**Four-axis palletizing robot with blank gripper, on its own pedestal**

**Who needs it and why**
- Can makers and the firms that build their lines. Today an operator lifts stacks of tinplate blanks from the collating conveyor into the body welder.
- They compare quotes on cycle time, floor space and price, and their own fitters do the repairs.

**What it must do**
- Rated payload at the tool flange: 15 kg. Heaviest stack: 6 kg.
- Blanks from 190 x 110 to 388 x 240 mm, 0.19 mm thick, with no marks or bent edges.
- Stations 950 to 1,450 mm from the swing axis, with the stack's underside 800 to 1,200 mm above the floor.
- Swing of at least 270°, and a quarter turn of the stack either way.
- One stack every 10 s, with stations up to 180° apart.
- Repeatable within 0.5 mm; stack level within 0.5° at the stations.
- A stack must not fall if power or air fails.

**Where it works**
- Indoors, with tinplate slivers, dust and oil film, in two or three shifts.
- 400 V three-phase, 5 kW at most; compressed air at 5 to 6 bar.
- Floor area at most 1,000 x 1,000 mm; total mass at most 450 kg.

**Standards and interfaces**
- ISO 10218-1: travel must be limited even if the controller fails.
- Tool flange ISO 9409-1-63-4-M6, for customers' other tools.
- The control cabinet is supplied separately.

**Volume and cost**
- 200 a year.
- Factory cost at most €14,000 with gripper and pedestal, without cabinet. Tooling budget €60,000.

The designer's answer:

**From the stations to the links**

The stations fix the geometry first. I put the shoulder 195 mm ahead of the swing axis and 452 mm above a 900 mm pedestal, so 1,352 mm above the floor. The links are 675 and 730 mm, and the tool axis lies 125 mm ahead of the wrist pivot. Fully straight, that would reach 1,725 mm, but the elbow keeps a bend of at least 36°. The two links then span 1,336 mm, and the reach is 195 + 1,336 + 125 = 1,656 mm. Over the whole height band the tool covers 849 to 1,629 mm. At the stations the forearm always points 19° or more below level, which matters later.

With 6 kg for the stack, the gripper may weigh 9 kg.

**Keeping the stack level without a fifth motor**

A wrist motor could hold the stack level, but it adds a drive, a brake and cables at the end of the arm. Two parallelograms of rods do it passively. The rear one has a short side of 235 by 100 mm. Its lever is at least about 116 mm over the shoulder's travel, from 40° back to 80° forward. The front one, 200 by 135 mm, has its dead centre with the forearm 34° above level. At my limit of 20° its lever is down to 58 mm. Payload and wrist put about 27 N m on it there, so the rod carries 27 / 0.058 = 470 N. A switch stops the drives at 22° and a buffer meets a post on the bell crank at 23°, 11° short of the dead centre.

Crank, rear rod and rod bracket also carry that stop, so they are ductile iron, like the forward rod. At the elbow's peak torque the rear rod can see 1,020 / 0.116 = 8.8 kN, and in a full-speed hit I estimate 15 kN. Grey iron would crack where ductile iron bends.

**Where the elbow drive sits**

The classic palletizer has the elbow motor down at the shoulder and drives the forearm through another linkage. That keeps the arm light but needs more bars and bearings. Motor and reducer weigh 14.4 kg; at the elbow they cost the shoulder 14.4 × 9.81 × 0.675 = 95 N m. I accept that and mount them there.

The shoulder's worst static load, at full reach and with estimated masses, is:
- payload and wrist, 24 kg at 1.336 m: 315 N m
- forearm, 20 kg at about 0.78 m: 153 N m
- upper arm, 25 kg at 0.32 m: 78 N m
- rods and crank, 13 kg at about 0.6 m: 77 N m

That makes about 620 N m. A 2 kW servo gives 6.4 × 141 × 0.86 = 776 N m rated, with 1,960 at peak. The elbow needs about 200 N m and has 410, limited by its reducer. The base has no weight to lift, only inertia, which I estimate at 105 kg m² for the arm and 14 for the geared-up rotor. Its 490 N m bring it to 150°/s in 0.64 s. The tool axis turns about 0.6 kg m² with 47 N m. The four motors add up to 5.0 kW.

For repeatability the reducers decide. Five arcminutes of play at 1,656 mm is 2.4 mm, which rules out ordinary planetary gears. I ask for one arcminute, 0.48 mm, and buy cycloidal reducers for the three large axes. A strain wave unit with its own crossed roller bearing turns the tool. Base and shoulder share one reducer size, and base and elbow one motor, which helps the price. Eight M10 screws hold each large carrier by friction: 8 × 40 kN × 0.15 × 0.054 m = 2,590 N m, above the 1,960 peak.

**Picking up loose sheets**

Suction lifts only the top sheet. Magnets leave tinplate clinging together. So hooks go under the stack: a pair on each of four sides, which also box it in with 0.5 mm of play at each. The toes reach 21 mm under the blanks and clear them by about 19 mm when open. The sets slide along the frame for blanks from 170 x 95 to 405 x 265 mm. Six kilograms of the smallest blanks in the brief stand 37 mm high, so the wear strips are 52 mm. Toes and strips are hardened stainless steel, since sheet edges would cut aluminium fingers.

Each set has a 32 mm cylinder with a spring lock that latches when shut. Air at 5 bar and the lock give 345 + 550 = 895 N. At a lever of 41.5 mm against 160 mm that is 232 N at the toes. The fastest swing pushes with 6 × 2.62² × 1.656 = 68 N, and a stop that puts the base's peak 1,480 N m on the arm with 1,480 / 105 × 1.656 × 6 = 140 N. Close in it is worse: with the stack at 950 mm and the upper arm upright I estimate 24 × 0.95² + 10 = 32 kg m², and the same stop pushes with 1,480 / 32 × 0.95 × 6 = 264 N. The lock alone holds 143 N.

**Castings that 200 a year can pay for**

Dies for the two arms, base and turret would swallow the tooling budget, so all are sand cast from patterns. That asks for 2° of draft, rounded corners and 3 mm of machining stock. The arms are hollow, cored A356-T6 with walls of 9 and 8 mm. In iron they would weigh 2.7 times as much, all of it on the shoulder drive. Base and turret are grey iron: they lie close to the swing axis, where weight costs little. Reducer seats in base, turret and arms are ground. The gripper's plate, hangers, fingers and yokes are milled from 6061, pins and spacers turned, covers laser cut.

The pedestal is welded from 80 mm wide tube and plate, about 195 kg. A concrete block of its size would weigh about 750 kg. The top is faced after welding, so the base sits flat. Eight M16 anchors lie in an 880 mm floor plate. With the upper arm upright, the shoulder's peak torque pushes the arm's mass at elbow height with about 1,960 / 0.675 = 2.9 kN. At 2.03 m above the floor, and over 750 mm between anchor rows, that pulls with 7.8 kN, shared by three.

**Lines that turn with the arm**

Ten thin lines pass the swing axis as a loose loop round the base's column, in a spring guard that bends on a 58.5 mm radius. One thick cable would not bend that tightly. Six of them continue inside the upper arm and four inside the forearm, with sleeves outside the shoulder and elbow. The gripper's own lines hang free, so the controller keeps the tool within 169° each way.

**Stops, dirt and repair**

Every large axis ends on polyurethane buffers. The swing stop is a soft steel tongue that bends in a full-speed crash and is then replaced, so the reducer is spared that energy. The tool axis ends where a pin in its flange meets one in the wrist housing, 171° each way; with the controller alone, a fault could wind up the gripper's lines and tear them. The drive's peak of 127 N m presses the pins together with 127 / 0.072 = 1,760 N. They meet 32 mm below the housing, which bends its pin with 1,760 × 32 / 170 = 331 MPa, so the order must name a yield strength above that. The housing's pin is soft: it bends in a full-speed hit and is then pulled out and replaced. A V-ring, lip seals and sealed ball bearings keep slivers out.

Base, first reducer, turret and harness loop are joined first and set on the pedestal. Then come the base motor, upper arm, forearm, wrist, crank, rods and gripper. The three large motors come off from outside, the base's after lifting the deck cover; the tool's comes off only once its gear is out. A 130 mm hole in the pedestal top gives access to the base's carrier screws and drain plug. A 6 mm pin through reamed holes resets the zero of the three large axes.

**Check against the brief**

- Payload of 15 kg: met by the drives; the gripper's 9 kg is to be weighed.
- Blank sizes: met. Marks on blanks: to be tested.
- Stations: met, 849 to 1,629 mm at the worst height.
- Swing: met, 330°. Quarter turn: met, 169° each way.
- Cycle: to be tested. Two 180° swings take 3.7 s; four lifts of 1 s and 0.8 s for gripping make 8.5 s.
- Repeatability: to be tested. At 1,450 mm an arcminute at the base alone is 0.42 mm of the 0.5, so the errors of all axes must first be summed. The parts list must also name the arcminute, which it doesn't yet.
- Level: to be tested. I estimate 0.1° of tilt with the forearm level and 0.3° at 20° above, so stations belong lower.
- Power or air failure: missed in a hard stop, otherwise to be tested. Brakes, valves that stay set and end locks hold a stack at rest. In a peak-torque stop at the nearest station it can push with 264 N, more than the 232 N of air and lock together. If a gripper tube tears, only the lock's 143 N are left, too little even for the √(140² + 68²) = 156 N at full reach. The end locks must hold the stack alone, each with well over 264 × 160 / 41.5 = 1,018 N. That takes larger cylinders than the yokes have room for, so the finger sets have to be worked out anew, within the gripper's 9 kg.
- Supply: 400 V met. The motors' ratings add up to 5.0 kW at their shafts, so all four at full power would draw more than the 5 kW allowed. The controller must cap their sum, and the cycle be worked out under that cap; the draw with losses and peaks is to be tested. Air at 5 bar falls short in a hard stop, as shown above.
- Floor: met, 880 mm square. Mass: met by estimate. I budget 367 kg; summed piece by piece it comes to about 400 kg.
- ISO 10218-1: all four axes have stops, with assessment and crash tests to come. The tool's leaves 171° each way, more than the quarter turn. Flange: met. Tools that centre on the rim need the standard's 80 mm, so the 100 mm flange is turned down to that for 7 mm at its face. This leaves no room for a wider screw circle, so the gripper hangs on the standard's four M6 screws: 4 × 9 kN × 0.15 × 0.0315 m = 170 N m, above the tool drive's peak of 127.
- Two or three shifts: not shown. The life of reducers, rod bearings, finger bushes and harness loop has to be worked out for up to 8,640 stacks a day, and the seals tried with slivers and oil film.
- Cost: not costed, nor is the tooling; both need quotes, against €14,000 and €60,000. Sand castings, shared drives and the welded pedestal serve it.

Weak spots that stay open: renewing the harness loop means lifting the turret, and the buyer must say whether his fitters can. A crash into the level stop costs the rear rod's bearings, so they must grow or he must agree to stock spares. The hooks could hold 52 mm of large blanks, 38 kg, so the collator's count must enforce 6 kg. After a miscount the swing could fling sheets at someone, so the controller must also judge the weight by the shoulder motor's torque and refuse to swing a stack that is too heavy; how small an excess it notices is to be tested. A fence that stops sheets has to be agreed with the buyer as well. The first castings should be sectioned at their heavy bosses.

The stronger end locks aren't in the model below yet. They must be before its release.

design.py (build123d, millimetres) builds the pieces and their assembly, and ends with product, the parts list, where each made piece names the folder of its shop programs. Its other words: bodies: what moves as one, the first standing still; joins: how the copies of a body hold; joints: a tree, each at 0 in the pose drawn; loops: pins that close a linkage; couples: gears, screws, belts and cables; cables: drawn only; order: each copy with the way it comes from, and how far; show: about six seconds of the product at work; stands: false if it is held, hung or bolted down; mounted: what a wall, door or bench holds; yearly: how many are made in a year; spec: the ratings, loads, sizes and flows of such a product; drives: what moves each axis; tools: tool points with their payload; unit: two parts of one bought reducer or screw; tolerances: datums, sizes and fits that matter, by piece. Part 1 of 5:

FILE: design.py
"""Four-axis palletizing robot with a hook gripper for stacks of can blanks, on its pedestal."""
import math
from functools import cache
from types import SimpleNamespace as Sizes

from build123d import *


# ---- Axes. Links lie in the side plane: x to the rear, y up, z towards the motors' side.
SWING, UPPER_ANGLE, FORE_ANGLE = -27, 56, 20
SHOULDER_X, SHOULDER_Y = -195, 452
UPPER_L, FORE_L, TOOL_X = 675, 730, -125
REAR_EYE, FRONT_EYE = (235, 100), (-200, 135)  # short sides of the two parallelograms

# ---- Shop standards
DRAFT, STOCK, LEAD = 2, 3, 0.8  # casting draft, machining stock, lead-in chamfer
PITCH = {3: 0.5, 4: 0.7, 5: 0.8, 6: 1, 8: 1.25, 10: 1.5, 12: 1.75, 16: 2}
CLEAR = {3: 3.4, 4: 4.5, 5: 5.5, 6: 6.6, 8: 9, 10: 11, 16: 18}
HEAD = {3: (5.5, 2.5), 4: (7, 3), 5: (8.5, 4), 6: (10, 5), 8: (13, 6), 10: (16, 8), 16: (24, 14)}  # ISO 4762: head, key
BUTTON = {3: (5.7, 1.65, 2), 4: (7.6, 2.2, 2.5), 5: (9.5, 2.75, 3)}  # ISO 7380: head, height, key
SUNK = {3: (6.72, 2), 8: (17.92, 5)}  # ISO 10642: head, key
SLIP, EASY = 0.04, 0.12  # off the diameter of a ground spigot, and of a large turned one
CENTRED = 0.02  # off the h7 spigot of a bought motor or reducer. Its seat is H7, and over 100 across is ground where a large borer would fine-bore it
DOWEL_GRIP = 0.02  # off the reamed hole that a dowel stays in
DOWEL_POSITION = 0.02  # the zone of each hole for a pair of round dowels, reamed in one set-up
JIG_DEEPER = 0.3  # in a jig the drill goes this much deeper than the reamer
COVER_T, TAG_T = 2, 0.8  # a sheet cover, and a ring terminal
WASHER = {6: (6.4, 12, 1.6), 8: (8.4, 16, 1.6), 10: (10.5, 20, 2)}  # ISO 7089: bore, outside, thickness
SWING_BUFFER, ARM_BUFFER, STUD_L = Sizes(d=25, h=10), Sizes(d=30, h=25), 10  # end stops: polyurethane on an M8 stud, squeezed between two lugs
STOP_CORNER = 8.5  # the cutter's run-out at each end of a stop's face

# ---- Pedestal
PEDESTAL_H, TOP_W, TOP_T = 900, 600, 20
TOP_STOCK, SERVICE_D = 2, 130  # faced off after welding; the way to the base's drain plug and carrier screws
FLOOR_W, FLOOR_T, FLOOR_CORNER, ANCHOR_AT = 880, 15, 90, 375
LEG_W, TUBE_WALL, TUBE_R, RAIL_H = 80, 4, 6, 30
LEG_L, RAIL_L, LEG_AT = PEDESTAL_H - TOP_T - FLOOR_T, TOP_W - 2 * LEG_W, (TOP_W - LEG_W) / 2
GUSSET_W, GUSSET_H, GUSSET_T, GUSSET_AT = 122, 165, 10, 232

# ---- Bought drives. Cycloidal reducers: z runs from the case's seat to the output
BIG = Sizes(od=190, pcd=175, m=8, flange=24, spigot=160, back=22, nose=44, face=52, out_d=136, out_pcd=108, out_m=10, dowel=10, web=18, disc=11, crank=34, motor=45, ratio=141)
SMALL = Sizes(od=160, pcd=147, m=6, flange=22, spigot=134, back=20, nose=39, face=46, out_d=112, out_pcd=88, out_m=8, dowel=8, web=18, disc=9, crank=30, motor=45, ratio=126)
REDUCERS = {"big": BIG, "small": SMALL}
RING_PINS, PINION_R, PILOT, CARRIER_DOWEL_L = 40, 10, 4, 20
DIAMOND_LAND, DIAMOND_TIPS = 0.2, 0.8  # a carrier dowel's head, in diameters: the width of its two lands, and across its relieved tips
WAVE = Sizes(od=107, pcd=96, flange=10, spigot=67, body=86, nose=36, face=41, out_d=76, out_pcd=42, pilot=20, ratio=50)  # strain wave unit of the CSG-25-2UH kind
# AC servos: z runs from the flange along the shaft
FRAME_130 = dict(frame=130, corner=82, flange=12, spigot=110, nose=6, pcd=145, m=8, shaft=22, out=57, key=6, cap=84, cap_l=28, notch=43, brake=24)
MOTORS = {"2 kW": Sizes(length=190, socket=100, **FRAME_130), "1.3 kW": Sizes(length=160, socket=75, **FRAME_130),
          "400 W": Sizes(length=126, socket=66, frame=60, corner=40, flange=8, spigot=50, nose=3, pcd=70, m=5, shaft=14, out=30, key=5, cap=56, cap_l=20, notch=20, brake=0)}
M130, M60 = MOTORS["2 kW"], MOTORS["400 W"]
POWER_PLUG, SIGNAL_PLUG = (28, 44), (20, 40)  # diameter, length
# Bearings: tight is the interference on the shaft, grip that in the seat
BALL = Sizes(bore=20, od=42, w=12, throat=36, tight=0.01, grip=0.012)  # 6004 2RS, k5 and N7
TAPER = Sizes(bore=30, od=55, w=17, cup=13, cage=1, throat=48, sleeve=36, seal=40, seal_w=7, tight=0.02, grip=0.03)  # 32006, n5 and P7, and its lip seal

# ---- Base: z up from the foot
FOOT_W, FOOT_T, FOOT_BOLTS, FOOT_DOWEL, DIAMOND_SHANK = 372, 22, (320, 240), 174, 8
EYE_AT, EYE_SEAT, RIB_W, RIB_L, RIB_SLOPE = 163, 32, 24, 46, 22
BASE_R, BASE_H, BASE_WALL = 166, 180, 9
V_RING = Sizes(d=308, body=6, fitted=8)  # section L
V_RING_Z = BASE_H - V_RING.body
BOX_W, BOX_H, BOX_END, BOX_FRAME, BOX_FRAME_H = 144, 138, 335, 255, 171
# The swing stop is a soft steel tongue with a buffer on each flank. In a crash it bends aside at about 18 kN, takes 360 J in 20 mm, and is replaced
BUFFER_R, BASE_STOP, STOP_Z, STOP_T = 177, 167, 151, 25  # the turret meets a buffer at BASE_STOP degrees each way
TONGUE_W, TONGUE_TIP, TONGUE_ROOT, TONGUE_ROOM, WING_TIP, WING_W, STOP_BACK = 22, 166, 239, 22, 206, 24, 259
BASE_MARK, MARK_R, MARK_W = -18, 187, 18  # the mastering lug on top of the box
COLUMN_R, COLUMN_ROOM, BASE_FLOOR, LOOP_R = 78, 66, 22, 123  # the harness loop lies round the column
GUARD_D, GUARD_AT, GUARD_FOOT, GUARD_LIFT = 36, 45, 2, 5  # its spring guard is clamped so many degrees from the tunnel and from the riser
LINER_T, LINER_R, LINER_IN, LINER_H, LINER_DOOR = 2, 148, 88, 148, (22, 104)  # the loop rolls in a plastic tub; half angle and height of its door
PLATE_W, PLATE_H, PLATE_T, PLATE_Z, GASKET_T, SQUEEZE = 136, 160, 4, 88, 1.5, 0.3
HOOD_Z, HOOD_SCREWS, HOOD_CUTOUT, AIR_INLET_Z = (60, 114), (103, 32), (82, 35), 146  # size 16B housings
HATCH_X, HATCH_Y, HATCH_Z, HATCH_W, HATCH_H, HATCH_T = 262, 66, 76, 116, 100, 3  # battery hatch
TUNNEL_W, TIE_AT, EARTH_AT = 108, (226, 70), (285, 100)  # x and z on the wall that faces the hatch
HARNESS_D, LEADS_D, TIE_FOOT = 30, 14, 7  # all ten lines side by side, and the shoulder motor's two
POWER_D, LEAD_D, AIR_D = 7, 6, 8  # robot cable for the large motors and the signals, that for encoders and tool motor, and the air tube
BOARD_W, BOARD_H, BOARD_T, BOARD_AT, BOARD_LIFT, CELLS_AT = 76, 34, 1.6, 18, 8, -19

# ---- Turret, in the side plane; its heights are from the foot
RIM_Y, RIM_R, RIM_STEP, DRUM_R, DRUM_Y, DECK_Y = 178, 180, 5, 152, 272, 300
TUB_NEAR, TUB_FAR, TUB_REAR, TUB_WALL = 100, -84, 185, 11
J1_SEAT, J1_BOSS = 159, 200
J1_MOTOR, J1_OUT = J1_SEAT + BIG.motor, J1_SEAT - BIG.face
CHEEK_R, CHEEK_NEAR, J2_SEAT = 105, 20, -30
J2_MOTOR, J2_OUT = J2_SEAT + BIG.motor, J2_SEAT - BIG.face
CREASE, FACET_SLOPE = ((-147, 346), (-108, 272)), 30
RISER_X, RISER_D, GREASE_R = 123, 42, 78  # the harness rises through the floor at RISER_X
FILL_R, LEAD_TIE_R, LEAD_TIE_ANGLE, TUB_FLOOR = 73, 111, -44, RIM_Y + 12
DOG_W, DOG_H, DOG_SUNK, DOG_GRIP = 22, 30, 6, 17.5  # the steel dog under the rim
SHOULDER_STOP = Sizes(r=127, z=-59, buffers=(228, 280), arm=(172, 49))  # angles of the buffers' faces, and of the upper arm as it meets them
PAD_W, PAD_L, PAD_H, PAD_PLATE, PAD_SCREWS = 25, 60, (40, 20), 3, 32  # those buffers, front and rear: polyurethane blocks on a steel plate
OUTLET, OUTLET_Z = (-30, 252), -160  # harness outlet on the far side
BRACKET_Z, BRACKET_T, BRACKET_FOOT, BRACKET_CLIP = -88, 26, (154, 263), (177, 385)
BRACKET_M = 10  # the screws of the rod bracket, which also bears the forearm's level stop
DECK_X, DECK_L, DECK_NOTCH = 128, 110, 60

# ---- Upper arm: x along it
UPPER_MID, UPPER_NEAR, UPPER_FAR, UPPER_WALL, UPPER_EDGE = -88, -53, (-138, -114), 9, 16
UPPER_OUTLINE = [(0, 0, 104), (118, -160, -80), (400, -1559, -1500), (UPPER_L, 0, 74), (470, 2070, -2000)]  # arcs: centre, radius
HUB_R, HUB_NEAR, HUB_FAR, HUB_ROOM = 110, -33, -140, 90
KNUCKLE_R, KNUCKLE_NEAR, KNUCKLE_FAR, KNUCKLE_ROOM = 79, -50, -118, 106
UPPER_COLLAR, UPPER_COLLAR_Z = (531, 8), -38
INLET, INLET_Z, ARM_EARTH, DRAIN_X = (200, 6), -140, (262, 6), -42
LIFT_EYE = (321, 76)
ELBOW_STOP = Sizes(r=110, z=-69, angle=4, flank=(-85, 75), bends=(34, 138))  # the elbow's bend as it meets each buffer
ELBOW_LUG_Z = ELBOW_STOP.z - ARM_BUFFER.d / 2

# ---- Forearm: -x along it
FORE_HALF, FORE_WALL, FORE_EDGE = (45, 31), 8, 12
FORE_OUTLINE = [(0, 0, 89), (-100, -3511, 3600), (-FORE_L, 0, 34), (-600, -334, -320), (-165, -130, -110)]
ELBOW_R, ELBOW_NEAR, ELBOW_FAR, J3_SEAT = 93, 50, -46, -9
J3_MOTOR, J3_OUT = J3_SEAT + SMALL.motor, J3_SEAT - SMALL.face
WELL_D, WELL_FLOOR, MOTOR_FLANGE_PCD = 171.4, 22, 150  # the elbow motor stands in a well
FORE_COLLAR = (-121, 6)
WINDOW_X, WINDOW_L, WINDOW_W = -205, 80, 26  # in the underside, where the core is held
TIP_R, TIP_HALF, TIP_SHOULDER = 37, 34, 9
PORT_PLATE, PORT_TILT, PORT_Z, PORT_SIZE, PORT_T, SADDLE_X, SADDLE_H = (-614, 19), 5, 41, (100, 50), 4, -66, 16
VALVE_AT, VALVE_TILT, MANIFOLD_H, VALVE_GAP = (-389, 81), 4, 24, 23
# The forearm's lift above level: at trip a switch stops the drives, and at lift a buffer meets a post on the bell crank, 11 degrees short of the forward rod's dead centre
LEVEL_STOP = Sizes(r=170, trip=22, lift=23, post=(44, 36), tip=-55)
LIMIT_Z, LIMIT_OUT, LIMIT_L = -45, 7.5, 35  # the switch sees the post's tip pass 2.5 from its face

# ---- Cable collars
COLLAR_D, COLLAR_T, COLLAR_NECK, COLLAR_L, COLLAR_BORE, COLLAR_PCD = 70, 5, 47, 26, 40, 60
SLEEVE_D, ARM_LINES_D = 38, 24

# ---- Levelling linkage
EYE_R, EYE_L, BEARING_AT, SPACER_L, SPACER_D = 30, 40, 8, 5, 26  # a bearing eye, from its cap's face
ROD_AT = BEARING_AT + 2 * (BALL.w + SPACER_L)  # the rod's face, from the cap's
ROD_EYE_R, ROD_W, ROD_T, ROD_EYE_L, LONG_EYE_L, ROD_BOW, ROD_KNEE = 23, 31, 20, 24, 49, 38, 90
CAP_D, CAP_T, CAP_PCD, RETAINER_T, PRELOAD_SHIM_T = 56, 3, 50, 5, 0.5
BRACKET_CAP_Z, HORN_CAP_Z, CRANK_CAP_Z = -82, -32, -190
BRACKET_EYE = (SHOULDER_X + REAR_EYE[0], SHOULDER_Y + REAR_EYE[1])
REAR_ROD_Z = BRACKET_CAP_Z - ROD_AT - ROD_EYE_L / 2
FORWARD_ROD_Z = (HORN_CAP_Z + CRANK_CAP_Z) / 2
CRANK_MID, CRANK_T, CRANK_FRONT_T, CRANK_HUB_R, CRANK_HUB, CRANK_SHOULDER = -163, 20, 30, 41, (-131, -189), (-157, -164)
STUB_D, STUB_T, STUB_PCD, CRANK_CAP_PCD = 144, 10, 128, 68

# ---- Wrist: z up from the pivot's height, on the tool axis
CASE_R, CASE_TOP, CASE_BOTTOM, CASE_MID, CASE_BORE = 66, -28, -85, -50, 109
J4_MOTOR, J4_SEAT = -18, -52
J4_ROOF = -35  # the top of the gear's grease room
J4_OUT = J4_SEAT - WAVE.face
FORK_HALF, SIDE_T, HORN_T, HORN_WEB, SHAFT_PCD, SHAFT_PILOT, SHIM_T = 38, 14, 16, 28, 20, 6, 1
LUG_SCREWS, LUG_DOWEL = [(-52, -38), (-34, -38), (-34, -58)], (-52, -58)
LUG_GAP, LUG_SLANT = 5.5, 37  # the lug's corner is cast back from the forearm's tip
CLOCK_D = 6  # the cross hole by which the wrist shaft is pinned in its drill jig
SEAL_RING_D, SEAL_RING_PCD, SEAL_RING_L, NECK_D, NECK_SEAL = 128, 119, 21, 80, 100
FLANGE_D, FLANGE_TOP, FLANGE_STEP, FLANGE_Z = 100, -108, -123, -130
TOOL_HUB_END, TOOL_HUB_PCD, TOOL_HUB_GRIP, FLANGE_GRIP = -111, 60, 9.5, 10  # the hub between reducer and flange
ISO_PCD, ISO_PILOT, ISO_RIM, DISC_T = 63, 40, 80, 10  # ISO 9409-1-63-4-M6
# The tool's stop: an upright pin in the housing, at r and angle, and one in the flange's rim, at the height z. Housing and flange are the depths they are pressed in
TOOL_STOP = Sizes(r=72, angle=135, z=-117, housing=31, flange=19)

# ---- Gripper. A finger set has x outward and y up from its pivot.
GRIP_PLATE, GRIP_T, POST_D, POST_L, POSTS = (278, 96), 20, 16, 72, (236, 72)
FRAME_TOP = FLANGE_Z - GRIP_T - POST_L
FRAME_X, FRAME_Y, FRAME_ARM, FRAME_KNEE = 233, 150, 58, 175
FRAME_FLOOR, FRAME_RIM = 9, 7  # it is milled out from above like a tray
PIVOT_DROP, PIVOT_X, PIVOT_Y = 15, 162, 88
HANGER_HALF, HANGER_BACK, HANGER_SCREWS, GUIDE_DEPTH = 34.5, -26, (-14, 15), 2  # a hanger slides in a channel under the frame
POST_SUNK = 9 + GUIDE_DEPTH  # the heads of the frame's post screws lie below the channels' floor
FINGER_IN, FINGER_T, FINGER_L, FINGER_EDGE = 35, 22, 160, -2  # a finger is drawn shut: its inner edge is then upright, and its toe level
TRUNNION, ROD_PIN = (16, -41), (-14, -42)
TIE_D, TIES = 8, [(12, -105), (9, -123)]
FINGER_OUTLINE = [(-9, 13, 10), (-11, -7, 8), (FINGER_EDGE, -16, 8), (FINGER_EDGE, -FINGER_L, 0.5), (10, -FINGER_L, 0.5), (30, -80, 20), (33, -3, 3)]
FINGER_HOLES = [(16, -21, 11), (16, -62, 12), (14, -89, 10), (8, -138, 6)]
FINGER_CHANNELS = [(-21, 22, 30), (-75, 49, 24)]  # middle, length and depth, in the inner edge
TOE_T, TOE_W, TOE_HEEL, TOE_TIP, TOE_LAND, TOE_BEVEL = 2.5, 26, 10, -26, 0.6, 20  # toe and wear strip are hardened, and all that touches the blanks
STRIP_L, STRIP_W, STRIP_TONGUE, STRIP_SUNK = 52, 14, 10, 0.2  # its screws' heads lie below its face
YOKE_T, YOKE_H, YOKE_WEB = 20, 46, 6
CYLINDER = Sizes(bore=32, w=44, length=58, holes=34, rod=12, out=7, stroke=10, face=YOKE_WEB - YOKE_T / 2)  # compact, with an end lock that latches the rod when it is in
PORT_D, PORT_PITCH = 9.73, 0.907  # G1/8
PUSH_L = math.dist(TRUNNION, ROD_PIN)
EYE_REACH, ROD_END = PUSH_L + CYLINDER.face - CYLINDER.out, CYLINDER.face - CYLINDER.out - CYLINDER.stroke
LEVER, STAY = math.hypot(*TRUNNION), math.hypot(*ROD_PIN)
SPREAD = [math.degrees(math.acos((LEVER ** 2 + STAY ** 2 - push ** 2) / (2 * LEVER * STAY))) for push in (PUSH_L, PUSH_L + CYLINDER.stroke)]
OPEN_ANGLE = SPREAD[1] - SPREAD[0]
BUSH = Sizes(bore=8, od=12, flange=18, flange_t=2, length=20, tight=0.035)
SENSOR_AT, TUBE_WAY = (46, 15), (213, 29)  # for the longest blanks the tubes go through the windows instead
BLANK_L, BLANK_W, BLANK_EDGE = (170, 405), (95, 265), -5  # the blanks that the four sets close round, and their edge from a pivot


# ---- Places and patterns. A hole's place has z pointing out of the metal.
FLIP = Rot(180, 0, 0)
LOW = (Align.CENTER, Align.CENTER, Align.MIN)


def facing(point, out, x=None):
    return Plane(point, x or ((0, 1, 0) if out[0] and not out[1] else (1, 0, 0)), out).location


def up(z, x=0, y=0):
    return Pos(x, y, z)


def down(z, x=0, y=0):
    return Pos(x, y, z) * FLIP


def ring(pcd, count, start=0):
    return [Rot(0, 0, start + 360 * k / count) * Pos(pcd / 2, 0) for k in range(count)]


def grid(w, h):
    return [Pos(x * w / 2, y * h / 2) for x, y in ((1, 1), (-1, 1), (-1, -1), (1, -1))]


def on(place, pattern, z=0):
    return [place * p * Pos(0, 0, z) for p in pattern]


def case_holes(r):
    return ring(r.pcd, 12, 15)


def output_holes(r):
    return [Rot(0, 0, side + a) * Pos(r.out_pcd / 2, 0) for side in (90, 270) for a in (-45, -15, 15, 45)]


def output_dowel(r):
    return ring(r.out_pcd + 8, 1, 32)[0]


def tangent(r, angle, z, sense):
    """A face that looks round the z axis, anticlockwise (sense 1) or clockwise; its x points outward."""
    return Rot(0, 0, angle) * facing((r, 0, z), (0, sense, 0))


def motor_holes(m):
    return ring(m.pcd, 4, 45)


HERE = [Location()]
COLLAR_HOLES, CAP_HOLES, SHAFT_HOLES = ring(COLLAR_PCD, 4, 45), ring(CAP_PCD, 3, 90), ring(SHAFT_PCD, 4)
PLATE_HOLES = [Pos(x, y) for x in (-62, 62) for y in (-60, 0, 60)]
HATCH_HOLES, BOARD_HOLES, CELL_HOLES = grid(HATCH_W - 12, HATCH_H - 12), grid(BOARD_W - 8, BOARD_H - 8), [Pos(x, CELLS_AT) for x in (-34, 34)]
DECK_HOLES = [Pos(x, y) for x in (-44, 44) for y in (-TUB_NEAR + 9, -TUB_FAR - 7)]
BRACKET_HOLES, BRACKET_DOWELS = grid(24, 38), [Pos(-12, 0), Pos(12, 0)]
HUB_HOLES, STUB_HOLES, CRANK_CAP_HOLES = ring(2 * HUB_ROOM + 20, 6, 30), ring(STUB_PCD, 6), ring(CRANK_CAP_PCD, 3, 90)
PORT_HOLES, PORT_FITTINGS, PORT_GROMMET = grid(PORT_SIZE[0] - 10, PORT_SIZE[1] - 10), [Pos(26, 10.5), Pos(26, -10.5)], Pos(-8, 0)
SADDLE_HOLES, MANIFOLD_HOLES = [Pos(SADDLE_X, y) for y in (-18, 18)], [Pos(0, y) for y in (-29, 29)]
WAVE_HOLES, WAVE_OUT_HOLES, SEAL_RING_HOLES = ring(WAVE.pcd, 8, 22.5), ring(WAVE.out_pcd, 8), ring(SEAL_RING_PCD, 6)
TOOL_HUB_HOLES, DOG_HOLES, CLIP_HOLES = ring(TOOL_HUB_PCD, 8, 22.5), [Pos(BUFFER_R, y) for y in (-9, 9)], [Pos(0, 0), Pos(-24, 8)]
TOOL_HOLES, TOOL_DOWEL, BLOCK_HOLES = ring(ISO_PCD, 4), ring(ISO_PCD, 1, 45), [Pos(0, -12), Pos(0, 12)]
FOOT_DOWELS, LEAD_TIE = [Pos(0, -FOOT_DOWEL), Pos(0, FOOT_DOWEL)], ring(2 * LEAD_TIE_R, 1, LEAD_TIE_ANGLE)[0]
STOP_HOLES = [Pos(x, side * (TONGUE_W / 2 + TONGUE_ROOM + WING_W / 2)) for x in (WING_TIP + WING_W / 2, STOP_BACK - 15) for side in (1, -1)]
PAD_HOLES, GUARD_HOLES, LINER_HOLES = ring(PAD_SCREWS, 2, 90), ring(32, 2, 90), ring(2 * LINER_IN + 16, 3, 60)

REAR_FACE = facing((BOX_END, 0, PLATE_Z), (1, 0, 0))
HATCH_FACE = facing((HATCH_X, HATCH_Y, HATCH_Z), (0, 1, 0), (-1, 0, 0))
HARNESS_TIE, BASE_EARTH = (facing((x, -TUNNEL_W / 2, z), (0, 1, 0), (0, 0, 1)) for x, z in (TIE_AT, EARTH_AT))
BASE_FILL, ELBOW_FILL = up(J1_MOTOR, 0, -FILL_R), Rot(0, 0, 30) * facing((ELBOW_R, 0, J3_SEAT + SMALL.back + 2.5), (1, 0, 0))
UPRIGHT = Rot(-90, 0, 0)  # from the side plane back to z up
PORT_FACE = up(PORT_Z, *PORT_PLATE) * Rot(0, 0, PORT_TILT)
VALVE_FACE = Pos(*VALVE_AT) * Rot(0, 0, VALVE_TILT) * UPRIGHT
LIFT_FACE = Pos(*LIFT_EYE, UPPER_MID) * UPRIGHT
DOG_SEAT = Rot(0, 0, 180) * down(RIM_Y + DOG_SUNK)
GUARD_SEATS = [ring(2 * LOOP_R, 1, GUARD_AT)[0] * face for face in (up(BASE_FLOOR + LINER_T), down(RIM_Y))]  # in the base, and under the turret
# End stops, about their axes: the buffers' seats on the inner link, and the faces of the outer link that meet them
BASE_BUFFERS = [facing((BUFFER_R, side * TONGUE_W / 2, STOP_T / 2), (0, side, 0)) for side in (1, -1)]
SHOULDER_HEADS = [tangent(SHOULDER_STOP.r, angle, SHOULDER_STOP.z, sense) for angle, sense in zip(SHOULDER_STOP.buffers, (-1, 1))]
SHOULDER_BUFFERS = [head * up(-high) for head, high in zip(SHOULDER_HEADS, PAD_H)]
SHOULDER_LUGS = [Rot(0, 0, -angle) * head * FLIP for head, angle in zip(SHOULDER_HEADS, SHOULDER_STOP.arm)]
ELBOW_FACES = [tangent(ELBOW_STOP.r, ELBOW_STOP.angle, ELBOW_STOP.z, 1) * up(-ARM_BUFFER.h), facing((*ELBOW_STOP.flank, ELBOW_STOP.z), (0, 1, 0), (-1, 0, 0))]  # the second's buffer rides on the forearm
ELBOW_LUGS = [Rot(0, 0, 180 - bend) * seat * down(ARM_BUFFER.h) for seat, bend in zip(ELBOW_FACES, ELBOW_STOP.bends)]
FRONT_ANGLE = math.degrees(math.atan2(FRONT_EYE[1], FRONT_EYE[0]))
CRANK_POST = tangent(LEVEL_STOP.r, FRONT_ANGLE, ELBOW_STOP.z, 1)
LEVEL_BUFFER = Rot(0, 0, LEVEL_STOP.lift) * CRANK_POST * down(ARM_BUFFER.h)
LIMIT_SEAT = Rot(0, 0, FRONT_ANGLE + LEVEL_STOP.trip) * down(LIMIT_Z, LEVEL_STOP.r)
# Mastering: a 6 mm pin passes through reamed holes in both links with the turret at 27 degrees, the upper arm upright and the forearm square to it.
# Radius, and angle on the inner and on the outer link
BASE_ZERO, SHOULDER_ZERO, ELBOW_ZERO = ([Rot(0, 0, a) * Pos(r, 0) for a in angles] for r, *angles in ((MARK_R, BASE_MARK, -45), (103, -10, -100), (87, -24, 66)))
# Grease goes in on a reducer's motor side and leaves on its output side
BASE_DRAIN, SHOULDER_DRAIN = down(J1_OUT - BIG.web), down(J2_OUT - BIG.web, DRAIN_X)
ELBOW_DRAIN = Rot(0, 0, 20) * facing((KNUCKLE_R, 0, J3_OUT - SMALL.web / 2), (1, 0, 0))
CASE_PLUGS, CASE_CLIP = [facing((0, side * (CASE_R - 3), -40), (0, side, 0)) for side in (-1, 1)], facing((42, 2 - CASE_R, -48), (0, -1, 0))
FLANGE_MARK = facing((0, FLANGE_D / 2 - 1, FLANGE_TOP - 7), (0, 1, 0))  # it stands under the housing's zero-mark lug in the middle of the tool's travel
CASE_STOP = Rot(0, 0, TOOL_STOP.angle) * down(CASE_BOTTOM, TOOL_STOP.r)
FLANGE_STOP = Rot(0, 0, TOOL_STOP.angle + 90) * facing((FLANGE_D / 2, 0, TOOL_STOP.z), (1, 0, 0))
FINGER_SETS = [Rot(0, 0, a) * Pos(r, 0, FRAME_TOP - GRIP_T - PIVOT_DROP) * Rot(90, 0, 0) for a, r in ((0, PIVOT_X), (90, PIVOT_Y), (180, PIVOT_X), (270, PIVOT_Y))]
OPENED = Rot(0, 0, OPEN_ANGLE)
PUSH = (OPENED * Pos(*TRUNNION)).position - Vector(*ROD_PIN)
YOKE_AT = Pos(*ROD_PIN) * Rot(0, 0, math.degrees(math.atan2(PUSH.Y, PUSH.X))) * Pos(PUSH.length, 0) * Rot(0, 90, 0)  # z along the cylinder, outward; y up
TOE_AT, STRIP_AT = Pos(0, -FINGER_L - TOE_T, FINGER_T / 2) * UPRIGHT, facing((FINGER_EDGE, -FINGER_L, FINGER_T / 2), (-1, 0, 0))
TOE_HOLES, STRIP_HOLES = [Pos((FINGER_EDGE + TOE_HEEL) / 2, y) * FLIP for y in (-6, 6)], [Pos(x, 0) for x in (12, STRIP_L - 6)]


# ---- Outlines and cast bodies
def belt(arcs, inset=0):
    """The outline round a row of arcs (x, y, r), anticlockwise, joined by tangents. A negative r is a hollow arc."""
    arcs = [(Vector(x, y), r - inset) for x, y, r in arcs]
    lines = []
    for (a, ra), (b, rb) in zip(arcs, arcs[1:] + arcs[:1]):
        out = (b - a).normalized().rotate(Axis.Z, -math.degrees(math.acos((ra - rb) / (b - a).length)))
        lines.append((a + out * ra, b + out * rb, (b - a - out * (ra - rb)).normalized()))
    edges = []
    for before, line in zip(lines[-1:] + lines, lines):
        edges += [Edge.make_tangent_arc(before[1], before[2], line[0]), Edge.make_line(*line[:2])]
    return Face(Wire(edges))


def rounded(corners):
    """A polygon of corners (x, y, r), each rounded by its r."""
    points, edges, ends = [Vector(*c[:2]) for c in corners], [], []
    for k, p in enumerate(points):
        a, b = (points[k - 1] - p).normalized(), (points[(k + 1) % len(points)] - p).normalized()
        cut = (corners[k][2] if len(corners[k]) > 2 else 0) / math.tan(math.radians(a.get_angle(b)) / 2)
        ends.append((p + a * cut, -a, p + b * cut))
    for (start, way, end), after in zip(ends, ends[1:] + ends[:1]):
        edges += [Edge.make_tangent_arc(start, way, end)] if (end - start).length > 1e-6 else []
        edges += [Edge.make_line(end, after[0])] if (after[0] - end).length > 1e-6 else []
    face = Face(Wire(edges))
    return face if face.normal_at().Z > 0 else -face


def corners(place, *points):
    """Corners of a lug's outline, each along a stop's face and out of it."""
    return [(*tuple((place * Pos(along, 0, out)).position)[:2], 5) for along, out in points]


def oblong(w, h, r, x=0, y=0):
    return rounded([(x + p.position.X, y + p.position.Y, r) for p in grid(w, h)])


def slab(outline, z0, mid, z1, edge=0, trim=()):
    """A cast body on an outline at the parting mid, drafted to z0 and z1, less all above the planes in trim, with rounded edges."""
    with BuildPart() as body:
        for z, face in ((z1, outline), (z0, -outline)):
            if z != mid:
                extrude(face.moved(Pos(0, 0, mid)), amount=abs(z - mid), taper=DRAFT)
        for plane in trim:
            split(bisect_by=plane, keep=Keep.BOTTOM)
        if edge:
            ends = [f for f in body.faces().filter_by(GeomType.PLANE) if abs(f.normal_at().Z) > 0.7 and abs(f.center().Z - mid) > 1e-3]
            fillet(list(dict.fromkeys(e for f in ends for e in f.edges())), edge)
    return body.part


def spun(profile):
    """A body of revolution about z, from corners (r, z) or (r, z, radius)."""
    return Solid.revolve(rounded(profile).moved(Rot(90, 0, 0)), 360, Axis.Z)


def boss(r, z0, mid, z1, edge=2, at=(0, 0)):
    """A round cast boss, r at the parting mid, drafted to z0 and z1."""
    rim = [(r - abs(z - mid) * math.tan(math.radians(DRAFT)), z, edge * (z != mid)) for z in sorted({z0, mid, z1})]
    return spun([(0, z0), *rim, (0, z1)]).moved(Pos(*at))


def recess(outline, z, depth):
    """A cast hollow with sloping sides, sunk from the height z by depth (upward, if that is negative)."""
    with BuildPart() as hollow:
        extrude((-outline if depth > 0 else outline).moved(Pos(0, 0, z + math.copysign(0.5, depth))), amount=abs(depth) + 0.5, taper=20)
        fillet(hollow.faces().sort_by(Axis.Z)[0 if depth > 0 else -1].edges(), 2)
    return hollow.part


def blend(casting, radius):
    """Rounds every inside corner of the casting in hand."""
    sides = {}
    for face in casting.faces():
        for edge in face.edges():
            sides.setdefault(edge, []).append((face.normal_at(edge @ 0.5), edge % 0.5))
    fillet([edge for edge, ((a, along), *others) in sides.items() if others and a.cross(others[0][0]).dot(along) < -0.34], radius)


def tube(bore, od, z0, z1):
    return spun([(bore / 2, z0), (od / 2, z0), (od / 2, z1), (bore / 2, z1)])


def rod(d, z0, z1):
    return tube(0, d, z0, z1)


def prism(outline, z0, z1):
    return Solid.extrude(outline.moved(Pos(0, 0, z0)), (0, 0, z1 - z0))


def hexagon(flats, z0, z1):
    return prism(rounded([tuple(p.position)[:2] for p in ring(flats / math.cos(math.pi / 6), 6)]), z0, z1)


# ---- Machined features. Each cuts the part in hand and enters itself in FEATURES, from which the shop programs it.
FEATURES = []


def feature(kind, name, places, cutter, mode=Mode.SUBTRACT, **sizes):
    places = [places] if isinstance(places, Location) else places
    FEATURES.append(Sizes(kind=kind, name=name, places=places, **sizes))
    add([cutter.moved(p) for p in places], mode=mode)


def turned(profile):
    feature("turned", "profile", HERE, spun(profile), Mode.ADD, profile=profile)


def plate(outline, z0, z1):
    feature("plate", "outline", HERE, prism(outline, z0, z1), Mode.ADD, outline=outline, z0=z0, z1=z1)


def flat(name, place, w, h, above=STOCK + 1):
    feature("flat", name, place, prism(oblong(w, h, 0), 0, above), w=w, h=h, above=above)


def pocket(name, places, outline, depth, above=0, through=False):
    feature("pocket", name, places, prism(outline, -depth, above), outline=outline, depth=depth, above=above, through=through)


def side_face(name, place, width, half):
    """A pad on a link's edge, cut with the side of the cutter while the link lies flat."""
    pocket(name, place * Rot(90, 0, 0) * up(half), oblong(width, 20, 9, 0, 10), 2 * half)


def stop_face(places, top, floor, half, inward=STOP_CORNER + 1):
    """The flanks of stop lugs, cut with the side of the cutter from the height top to floor. The cut runs out by inward towards the axis."""
    inner, outer = half + inward, half + STOP_CORNER + 1
    for face in map(Plane, places):
        x, y, _ = face.origin + face.z_dir * 14
        pocket("stop face", Plane((x, y, top), face.x_dir, (0, 0, top - floor)).location, oblong(inner + outer, 28, STOP_CORNER, (outer - inner) / 2), abs(top - floor))


def bore(name, places, d, depth, above=0, island=0, fit=False, through=False):
    mouth = [(d / 2, -LEAD), (d / 2 + LEAD, 0)] if fit else [(d / 2, above)]
    feature("bore", name, places, spun([(island / 2, -depth), (d / 2, -depth), *mouth, (island / 2, above)]), d=d, depth=depth, above=above, island=island, fit=fit, through=through)


def back_face(name, place, d, way, stock):
    """A seat that looks away from the spindle, cut through the bore in its middle."""
    feature("back_face", name, place, rod(d, -stock, 0), d=d, way=way, stock=stock)


def spot(name, places, d, above):
    feature("spot", name, places, rod(d, 0, above), d=d, above=above)


def point(d, depth):
    """The end of a drilled hole: a 140 degree point."""
    return [(d / 2, -depth), (0, -depth - d / 2 * math.tan(math.radians(20)))]


def drill(name, places, d, depth, sink=0):
    mouth = [(sink / 2, 0), (d / 2, (d - sink) / 2)] if sink else [(d / 2, 0)]
    feature("drill", name, places, spun([(0, 0), *mouth, *point(d, depth)]), d=d, depth=depth, sink=sink)


def countersink(name, places, d):
    feature("countersink", name, places, spun([(0, 0), (d / 2, 0), (0, -d / 2)]), d=d)


def ream(name, places, d, depth, deeper=1):
    core = round(d - 0.2, 1)
    feature("ream", name, places, spun([(0, 0), (d / 2 + 0.3, 0), (d / 2, -0.3), (d / 2, -depth), (core / 2, -depth), *point(core, depth + deeper)]), d=round(d, 3), depth=depth, core=core, deeper=deeper)


def tap(name, places, m, depth, pitch=None):
    pitch = pitch or PITCH[m]
    core = round(m - pitch + 0.01, 1)
    feature("tap", name, places, spun([(0, 0), (m / 2, 0), (m / 2, -depth), (core / 2, -depth), *point(core, depth + 2 * pitch)]), d=m, depth=depth, pitch=pitch, core=core)


def holes(places, d, depth=50):
    """Plain round holes in sheet and in bought parts."""
    add([rod(d, -depth, depth).moved(p) for p in places], mode=Mode.SUBTRACT)


def collar_seat(place):
    bore("collar seat", place, COLLAR_D + 14, 0, above=STOCK + 1)
    tap("collar screws", on(place, COLLAR_HOLES), 4, 9)


def fill_hole(place, wall):
    """For greasing a reducer where it stands, with both its plugs out"""
    tap("fill plug", place, 8, 11, pitch=1)
    drill("grease way", place, 5, wall + 1)


def carrier_dowel(place, r, deeper=1):
    """Clocks a link on the carrier of the reducer at place"""
    ream("carrier dowel", place * output_dowel(r) * down(r.face), r.dowel, CARRIER_DOWEL_L / 2 + 1, deeper)


def bearing_eye(place):
    """The eye for a rod's pin, from its cap's face: two ball bearings against a shoulder."""
    bore("cap face", place, 2 * EYE_R + 6, 0, above=STOCK + 1)
    bore("eye's back", place * down(-EYE_L), 2 * EYE_R + 6, 0, above=STOCK + 1)
    bore("bearing seat", place, BALL.od - BALL.grip, ROD_AT - SPACER_L, fit=True)
    bore("eye's throat", place, BALL.throat, EYE_L, through=True)
    tap("cap screws", on(place, CAP_HOLES), 3, 7)


# ---- Pedestal
def make_floor_plate():
    half, cut = FLOOR_W / 2, FLOOR_W / 2 - FLOOR_CORNER
    with BuildPart() as floor:
        plate(rounded([(half, cut, 5), (cut, half, 5), (-cut, half, 5), (-half, cut, 5), (-half, -cut, 5), (-cut, -half, 5), (cut, -half, 5), (half, -cut, 5)]), 0, FLOOR_T)
        holes(grid(2 * ANCHOR_AT, 2 * ANCHOR_AT) + ring(2 * ANCHOR_AT, 4), CLEAR[16])
    return floor.part


def square_tube(w, h, length):
    with BuildPart() as length_of_tube:
        with BuildSketch():
            RectangleRounded(w, h, TUBE_R)
            RectangleRounded(w - 2 * TUBE_WALL, h - 2 * TUBE_WALL, TUBE_R - TUBE_WALL, mode=Mode.SUBTRACT)
        extrude(amount=length)
        drill("vent for welding", facing((0, -h / 2, length - RAIL_H / 2), (0, -1, 0)), 5, TUBE_WALL + 1)
    return length_of_tube.part


def make_leg():
    return square_tube(LEG_W, LEG_W, LEG_L)


def make_rail():
    return square_tube(LEG_W, RAIL_H, RAIL_L)


def make_gusset():
    with BuildPart() as gusset:
        plate(rounded([(8, 0), (GUSSET_W, 0), (GUSSET_W, 12), (14, GUSSET_H), (0, GUSSET_H), (0, 8)]), 0, GUSSET_T)
    return gusset.part


def make_top_plate():
    with BuildPart() as top:
        plate(oblong(TOP_W, TOP_W, TUBE_R), 0, TOP_T + TOP_STOCK)
        holes(HERE, SERVICE_D)
        flat("robot's seat", up(TOP_T), TOP_W + 4, TOP_W + 4)
        tap("foot bolts", on(up(TOP_T), grid(*FOOT_BOLTS)), 16, TOP_T + 4.5)
        ream("foot dowel", FOOT_DOWELS[0] * up(TOP_T), 10 - DOWEL_GRIP, TOP_T + 1)
        ream("diamond pin", FOOT_DOWELS[1] * up(TOP_T), DIAMOND_SHANK - DOWEL_GRIP, TOP_T + 1)
    return top.part


# ---- Base
@cache
def base_skin():
    z0, reach = -STOCK, EYE_AT * math.sqrt(2) + 19
    with BuildPart() as skin:
        add(spun([(0, z0), (BASE_R + 12, z0), (BASE_R + 11, FOOT_T + 1.5), (BASE_R - 1, FOOT_T + 1.5, 9), (BASE_R - 6, BASE_H + STOCK, 2), (0, BASE_H + STOCK)]))
        add(slab(oblong(FOOT_W, FOOT_W, 24), z0, z0, FOOT_T + 2, 4))
        for turn in ring(0, 4, 45):  # a rib from each lifting eye to the drum
            add(slab(rounded([(reach, -18, 17), (reach, 18, 17), (BASE_R - 12, 28, 6), (BASE_R - 12, -28, 6)]), z0, z0, EYE_SEAT + 2, 4).moved(turn))
        add(slab(oblong(220, BOX_W, 16, BOX_END - 120), z0, z0, BOX_H, 8))
        add(slab(oblong(BOX_END + 8 - BOX_FRAME, BOX_W + 8, 11, (BOX_END + 8 + BOX_FRAME) / 2), z0, z0, BOX_FRAME_H, 4))
        add(slab(oblong(STOP_BACK - WING_TIP + 12, TONGUE_W + 2 * (TONGUE_ROOM + WING_W), 6, (STOP_BACK + WING_TIP) / 2 + 4), BOX_H - 10, BOX_H - 10, STOP_Z + STOCK))  # pad for the swing stop
        ramp = Plane(up(EYE_SEAT + 2, BASE_R + RIB_L) * Rot(0, RIB_SLOPE, 0))
        for turn in ring(0, 4, 45):  # the ribs rise to the drum
            add(slab(oblong(RIB_L + 14, RIB_W, 6, BASE_R + RIB_L / 2 - 3), FOOT_T, FOOT_T, BOX_H, 4, [ramp]).moved(turn))
        blend(skin, 4)
        add(slab(oblong(46, MARK_W, 8, MARK_R + MARK_W / 2 - 23), BOX_H - 10, BOX_H - 10, STOP_Z + 2).moved(Rot(0, 0, BASE_MARK)))  # mastering lug
        split(bisect_by=Plane((BOX_END + 5.5, 0, z0), (0, 1, 0), (1, 0, math.tan(math.radians(1.2)))), keep=Keep.BOTTOM)
    return skin.part


def column_room():
    """The hollow under the column, from which the carrier is screwed on"""
    return boss(COLUMN_ROOM + 3, -STOCK - 25, -STOCK, J1_OUT - BIG.web - 2, 5)

@cache
def base_room():
    """The ring room for the harness loop, and the tunnel to the connectors"""
    top, wall = J1_OUT + PILOT + STOCK, BASE_R - BASE_WALL
    with BuildPart() as room:
        add(spun([(0, top), (COLUMN_R - 2, top, 3), (COLUMN_R + 2, BASE_FLOOR, 8), (wall, BASE_FLOOR, 8), (wall - 7, BASE_H + 30), (0, BASE_H + 30)]))
        add(prism(oblong(TUNNEL_W, 103, 10, 0, BASE_FLOOR + 52.5 - PLATE_Z), BASE_R - 44 - BOX_END, -30).moved(REAR_FACE))
        add(prism(oblong(TUNNEL_W, 142, 8), BOX_FRAME + 14 - BOX_END, 40).moved(REAR_FACE * Pos(0, -3)))
        add(prism(oblong(HATCH_W - 24, HATCH_H - 24, 8), -25, 40).moved(HATCH_FACE))
    return room.part


def make_base():
    column = up(J1_OUT + PILOT)
    with BuildPart() as base:
        add(base_skin())
        add([base_room(), column_room()], mode=Mode.SUBTRACT)
        flat("foot", down(0, (BOX_END + 10 - FOOT_W / 2) / 2), BOX_END + FOOT_W / 2 + 14, FOOT_W + 4)
        spot("seats of the carrier screws", on(down(J1_OUT - BIG.web), output_holes(BIG)), 18, 4)
        spot("drain plug's seat", BASE_DRAIN, 18, 4)
        tap("drain plug", BASE_DRAIN, 8, BIG.web + 2, pitch=1)
        drill("foot bolts", on(down(0), grid(*FOOT_BOLTS)), CLEAR[16], EYE_SEAT + 3)
        ream("foot dowels", on(down(0), FOOT_DOWELS), 10 + SLIP / 2, FOOT_T + 3)
        tap("lifting eyes", on(down(0), grid(2 * EYE_AT, 2 * EYE_AT)), 10, EYE_SEAT + 5.5)
        bore("rim", up(BASE_H), 2 * BASE_R - 2, 0, above=STOCK + 1, island=2 * BASE_R - 46)
        bore("V-ring seat", up(BASE_H), V_RING.d + 26, V_RING.body, island=V_RING.d)
        pocket("swing stop's seat", up(STOP_Z), oblong(STOP_BACK - WING_TIP + 10, BOX_W + 26, 9, (STOP_BACK + WING_TIP) / 2 - 5), 0, above=BOX_FRAME_H + 1 - STOP_Z)
        tap("swing stop's screws", on(up(STOP_Z), STOP_HOLES), 10, 17.5)
        pocket("mastering lug", BASE_ZERO[0] * up(STOP_Z), oblong(50, MARK_W + 20, 9), 0, above=STOCK + 1)
        ream("mastering pin", BASE_ZERO[0] * up(STOP_Z), 6, 9)
        bore("column top", column, 2 * COLUMN_R + 6, 0, above=STOCK + 1)
        bore("carrier pilot", column, BIG.out_d, PILOT, fit=True)
        drill("carrier screws", on(up(J1_OUT), output_holes(BIG)), CLEAR[10], BIG.web + 3)
        carrier_dowel(down(J1_SEAT), BIG)
        spot("seats of the foot bolts", on(up(FOOT_T), grid(*FOOT_BOLTS)), 30, 14)
        spot("seats of the lifting eyes", on(up(EYE_SEAT), grid(2 * EYE_AT, 2 * EYE_AT)), 30, 4)
        flat("connector face", REAR_FACE, BOX_W + 12, 2 * PLATE_Z + 8, above=6)
        tap("plate screws", on(REAR_FACE, PLATE_HOLES), 5, 10)
        pocket("hatch seat", HATCH_FACE, oblong(HATCH_W + 4, HATCH_H + 4, 9), 0, above=10)
        tap("hatch screws", on(HATCH_FACE, HATCH_HOLES), 4, 7.5)
        tap("harness tie", HARNESS_TIE, 6, 10)
        tap("earth screw", BASE_EARTH, 6, 11)
        tap("liner and guard clamp", on(up(BASE_FLOOR), LINER_HOLES) + on(GUARD_SEATS[0], GUARD_HOLES, -LINER_T), 5, 12)
    return base.part


def make_swing_stop():
    tongue, wing = TONGUE_W / 2, TONGUE_W / 2 + TONGUE_ROOM
    half = [(TONGUE_TIP, tongue, 1), (TONGUE_ROOT, tongue, 8), (TONGUE_ROOT, wing, 8), (WING_TIP, wing, 5), (WING_TIP, wing + WING_W, 5), (STOP_BACK, wing + WING_W, 2)]
    with BuildPart() as stop:
        plate(rounded(half + [(x, -y, r) for x, y, r in half[::-1]]), 0, STOP_T)
        drill("screws", on(up(STOP_T), STOP_HOLES), CLEAR[10], STOP_T + 0.5)
        tap("buffers", BASE_BUFFERS[0], 8, TONGUE_W + 2.5)
    return stop.part


def make_liner_floor():
    with BuildPart() as floor:
        Cylinder(LINER_R - LINER_T, LINER_T, align=LOW)
        holes(HERE, 2 * LINER_IN)
        holes(LINER_HOLES + on(GUARD_SEATS[0], GUARD_HOLES), CLEAR[5])
    return floor.part


def make_liner_wall():
    half, high = LINER_DOOR
    with BuildPart() as wall:
        add(tube(2 * (LINER_R - LINER_T), 2 * LINER_R, 0, LINER_H))
        add(prism(rounded([(0, 0), *[tuple(ring(3 * LINER_R, 1, a)[0].position)[:2] for a in (-half, half)]]), 0, high), mode=Mode.SUBTRACT)
    return wall.part


def connector_sheet(thickness):
    with BuildPart() as sheet:
        plate(oblong(PLATE_W, PLATE_H, 5), 0, thickness)
        holes(PLATE_HOLES, CLEAR[5])
    return sheet.part


def make_connector_gasket():
    with BuildPart() as gasket:
        add(connector_sheet(GASKET_T))
        extrude(oblong(110, 142, 4, 0, -3), amount=GASKET_T, mode=Mode.SUBTRACT)
    return gasket.part


def make_connector_plate():
    with BuildPart() as panel:
        add(connector_sheet(PLATE_T))
        for z in HOOD_Z:
            extrude(oblong(*HOOD_CUTOUT, 3, 0, z - PLATE_Z), amount=PLATE_T, mode=Mode.SUBTRACT)
            tap("housing screws", on(up(PLATE_T, 0, z - PLATE_Z), grid(*HOOD_SCREWS)), 4, PLATE_T + 2)
        tap("air inlet", up(PLATE_T, 0, AIR_INLET_Z - PLATE_Z), 16, PLATE_T + 2.5, pitch=1)
    return panel.part


def make_battery_hatch():
    with BuildPart() as hatch:
        plate(oblong(HATCH_W, HATCH_H, 8), 0, HATCH_T)
        holes(HATCH_HOLES, CLEAR[4])
        tap("standoffs and cell holder", on(up(HATCH_T, 0, BOARD_AT), BOARD_HOLES) + on(up(HATCH_T), CELL_HOLES), 3, HATCH_T + 1.5)
    return hatch.part


def make_battery_board():
    with BuildPart() as board:
        plate(oblong(BOARD_W, BOARD_H, 0), 0, BOARD_T)
        holes(BOARD_HOLES, 3.2)
    return board.part


# ---- Turret
def facet(inset=0):
    """The plane of the turret's slanted front quarter."""
    (x0, y0), (x1, y1) = CREASE
    along = Vector(x1 - x0, y1 - y0).normalized()
    return Plane((x0, y0, TUB_NEAR), along, Vector(0, 0, 1).rotate(Axis((0, 0, 0), along), FACET_SLOPE)).offset(-inset)


@cache
def turret_skin():
    top = DECK_Y + 5
    rear = [(140, 200, 4), (146, 214, 4), (TUB_REAR, 214, 7), (TUB_REAR, top, 7)]
    near = [(-163, 200, 6), *rear, (30, top, 8), (12, 320, 8), (-58, 320, 8), (-96, 416, 6), (-108, 410, 6), (-150, 350, 8), (-232, 350, 8), (-274, 408, 5.5), (-286, 399, 5.5)]
    cheek = [(SHOULDER_X, SHOULDER_Y, CHEEK_R), (-157, 206, 8), (-90, 206, 8), (-93, 428, 14)]
    front, back = on(Pos(SHOULDER_X, SHOULDER_Y), SHOULDER_BUFFERS)
    block = corners(front, (-15, 5.5), (16, 5.5), (4, -26)) + corners(back, (32, -20), (32, 5.5), (-14, 5.5))
    zero = BASE_ZERO[1].position
    drum = spun([(0, RIM_Y - 12), (RIM_R - RIM_STEP, RIM_Y - 12), (RIM_R - RIM_STEP, RIM_Y + 7, 3), (RIM_R, RIM_Y + 13, 3), (RIM_R, 203, 7), (DRUM_R + 1, 209, 5), (DRUM_R - 1, DRUM_Y, 9), (0, DRUM_Y + 12)])
    with BuildPart() as skin:
        add(slab(rounded(near), 0, 0, TUB_NEAR, 3, [facet()]))
        add(slab(rounded([(-163, 200, 6), *rear, (-228, top, 10)]), TUB_FAR, 0, 0, 3))
        add(slab(belt(cheek), J2_SEAT + 3, 0, CHEEK_NEAR, 5))
        add(boss(CHEEK_R - 3, J2_SEAT - STOCK, 0, 0, at=(SHOULDER_X, SHOULDER_Y)))
        add(drum.moved(UPRIGHT) & slab(oblong(500, 200, 12, 0, RIM_Y + 91), -200, 0, 200))  # the undersides are drafted from the parting
        add(rod(J1_BOSS + 5, J1_SEAT - 10, RIM_Y).moved(UPRIGHT) & slab(oblong(300, 100, 12, 0, J1_SEAT + 44.5), -120, 0, 120))
        add(slab(oblong(40, 24, 4, -RIM_R - 5, RIM_Y + 10), -32, 0, 32, 2))  # lug for the dog
        add(slab(oblong(28, 20, 4, 3 - BUFFER_R, RIM_Y + 21), -19, 0, 19, 3))  # rib over its screws
        add(slab(oblong(32, 28, 7, zero.X, RIM_Y + 7), 0, 0, 9 - zero.Y))  # mastering lug
        add(slab(rounded(block), SHOULDER_STOP.z - PAD_L / 2, 0, 0, 2))  # between the shoulder's buffers, standing on the tub
        add(slab(oblong(62, 22, 4, -10, RIM_Y + 12), 0, 0, RIM_R + 3, 0))  # pad for the zeroing gauge
        add(slab(oblong(54, 70, 6, *BRACKET_FOOT), BRACKET_Z - STOCK, TUB_FAR + 8, TUB_FAR + 8))
        add(boss(COLLAR_D / 2 + 7, OUTLET_Z - STOCK, TUB_FAR + 8, TUB_FAR + 8, at=OUTLET))
        add(boss(BIG.spigot / 2 - STOCK, J2_SEAT - 4, J2_SEAT - 4, J2_SEAT + BIG.back - 1, 3, at=(SHOULDER_X, SHOULDER_Y)), mode=Mode.SUBTRACT)
        add(eye_hole(J2_SEAT, 0, CHEEK_NEAR + 1, (SHOULDER_X, SHOULDER_Y), M130.spigot - 8), mode=Mode.SUBTRACT)
    return skin.part


@cache
def turret_room():
    """The well of the base motor and the harness, open upward"""
    floor, near, far, rear = TUB_FLOOR + 1, TUB_NEAR - TUB_WALL - 3, TUB_FAR + TUB_WALL + 2, TUB_REAR - TUB_WALL - 3
    with BuildPart() as room:
        add(slab(rounded([(-142, floor, 6), (128, floor, 6), (140, 229, 6), (rear, 229, 6), (rear, DECK_Y + 50, 6), (-72, DECK_Y + 50, 6), (-72, 290, 6), (-203, 290, 6)]), far, 0, near, 0, [facet(TUB_WALL)]))
        add(slab(rounded([(-195, 280, 6), (-85, 280, 6), (-85, 336, 6), (-226, 336, 6)]), 0, 0, near - 2, 0, [facet(TUB_WALL + 2)]))
        add(spun([(0, TUB_FLOOR), (DRUM_R - TUB_WALL, TUB_FLOOR, 6), (DRUM_R - TUB_WALL, DRUM_Y - TUB_WALL, 6), (0, DRUM_Y - 4)]).moved(UPRIGHT))
        add(rod(2 * M130.corner + 8, RIM_Y, J1_MOTOR + STOCK).moved(UPRIGHT), mode=Mode.SUBTRACT)
        add(rod(M130.spigot - 2 * STOCK, J1_SEAT, J1_MOTOR + 10).moved(UPRIGHT))
        add(rod(BIG.spigot - 2 * STOCK, J1_SEAT - 40, J1_SEAT + BIG.back - 1).moved(UPRIGHT))
        add(boss(COLLAR_BORE / 2 + 5, OUTLET_Z - 30, TUB_FAR + 20, TUB_FAR + 20, 0, at=OUTLET))
    return room.part


def reducer_seat(place, r):
    bore("reducer spigot", place, r.spigot, r.back + 2, fit=True)
    tap("case screws", on(place, case_holes(r)), r.m, 2.4 * r.m)


def dog_outline(play=0):
    """Its flanks meet the base's buffers squarely."""
    a = math.radians(180 - BASE_STOP)
    flank = [(x, (x * math.sin(a) - TONGUE_W / 2 - SWING_BUFFER.h + play) / math.cos(a)) for x in (BUFFER_R - DOG_W / 2 - play, BUFFER_R + DOG_W / 2 + play)]
    return rounded([(x, -y, 3.5) for x, y in flank] + [(x, y, 3.5) for x, y in flank[::-1]])


def make_turret_dog():
    with BuildPart() as dog:
        plate(dog_outline(), 0, DOG_H)
        drill("screws", on(up(DOG_H), DOG_HOLES), CLEAR[8], DOG_H + 0.5)
        spot("counterbores", on(up(DOG_GRIP), DOG_HOLES), 14, DOG_H - DOG_GRIP)
    return dog.part
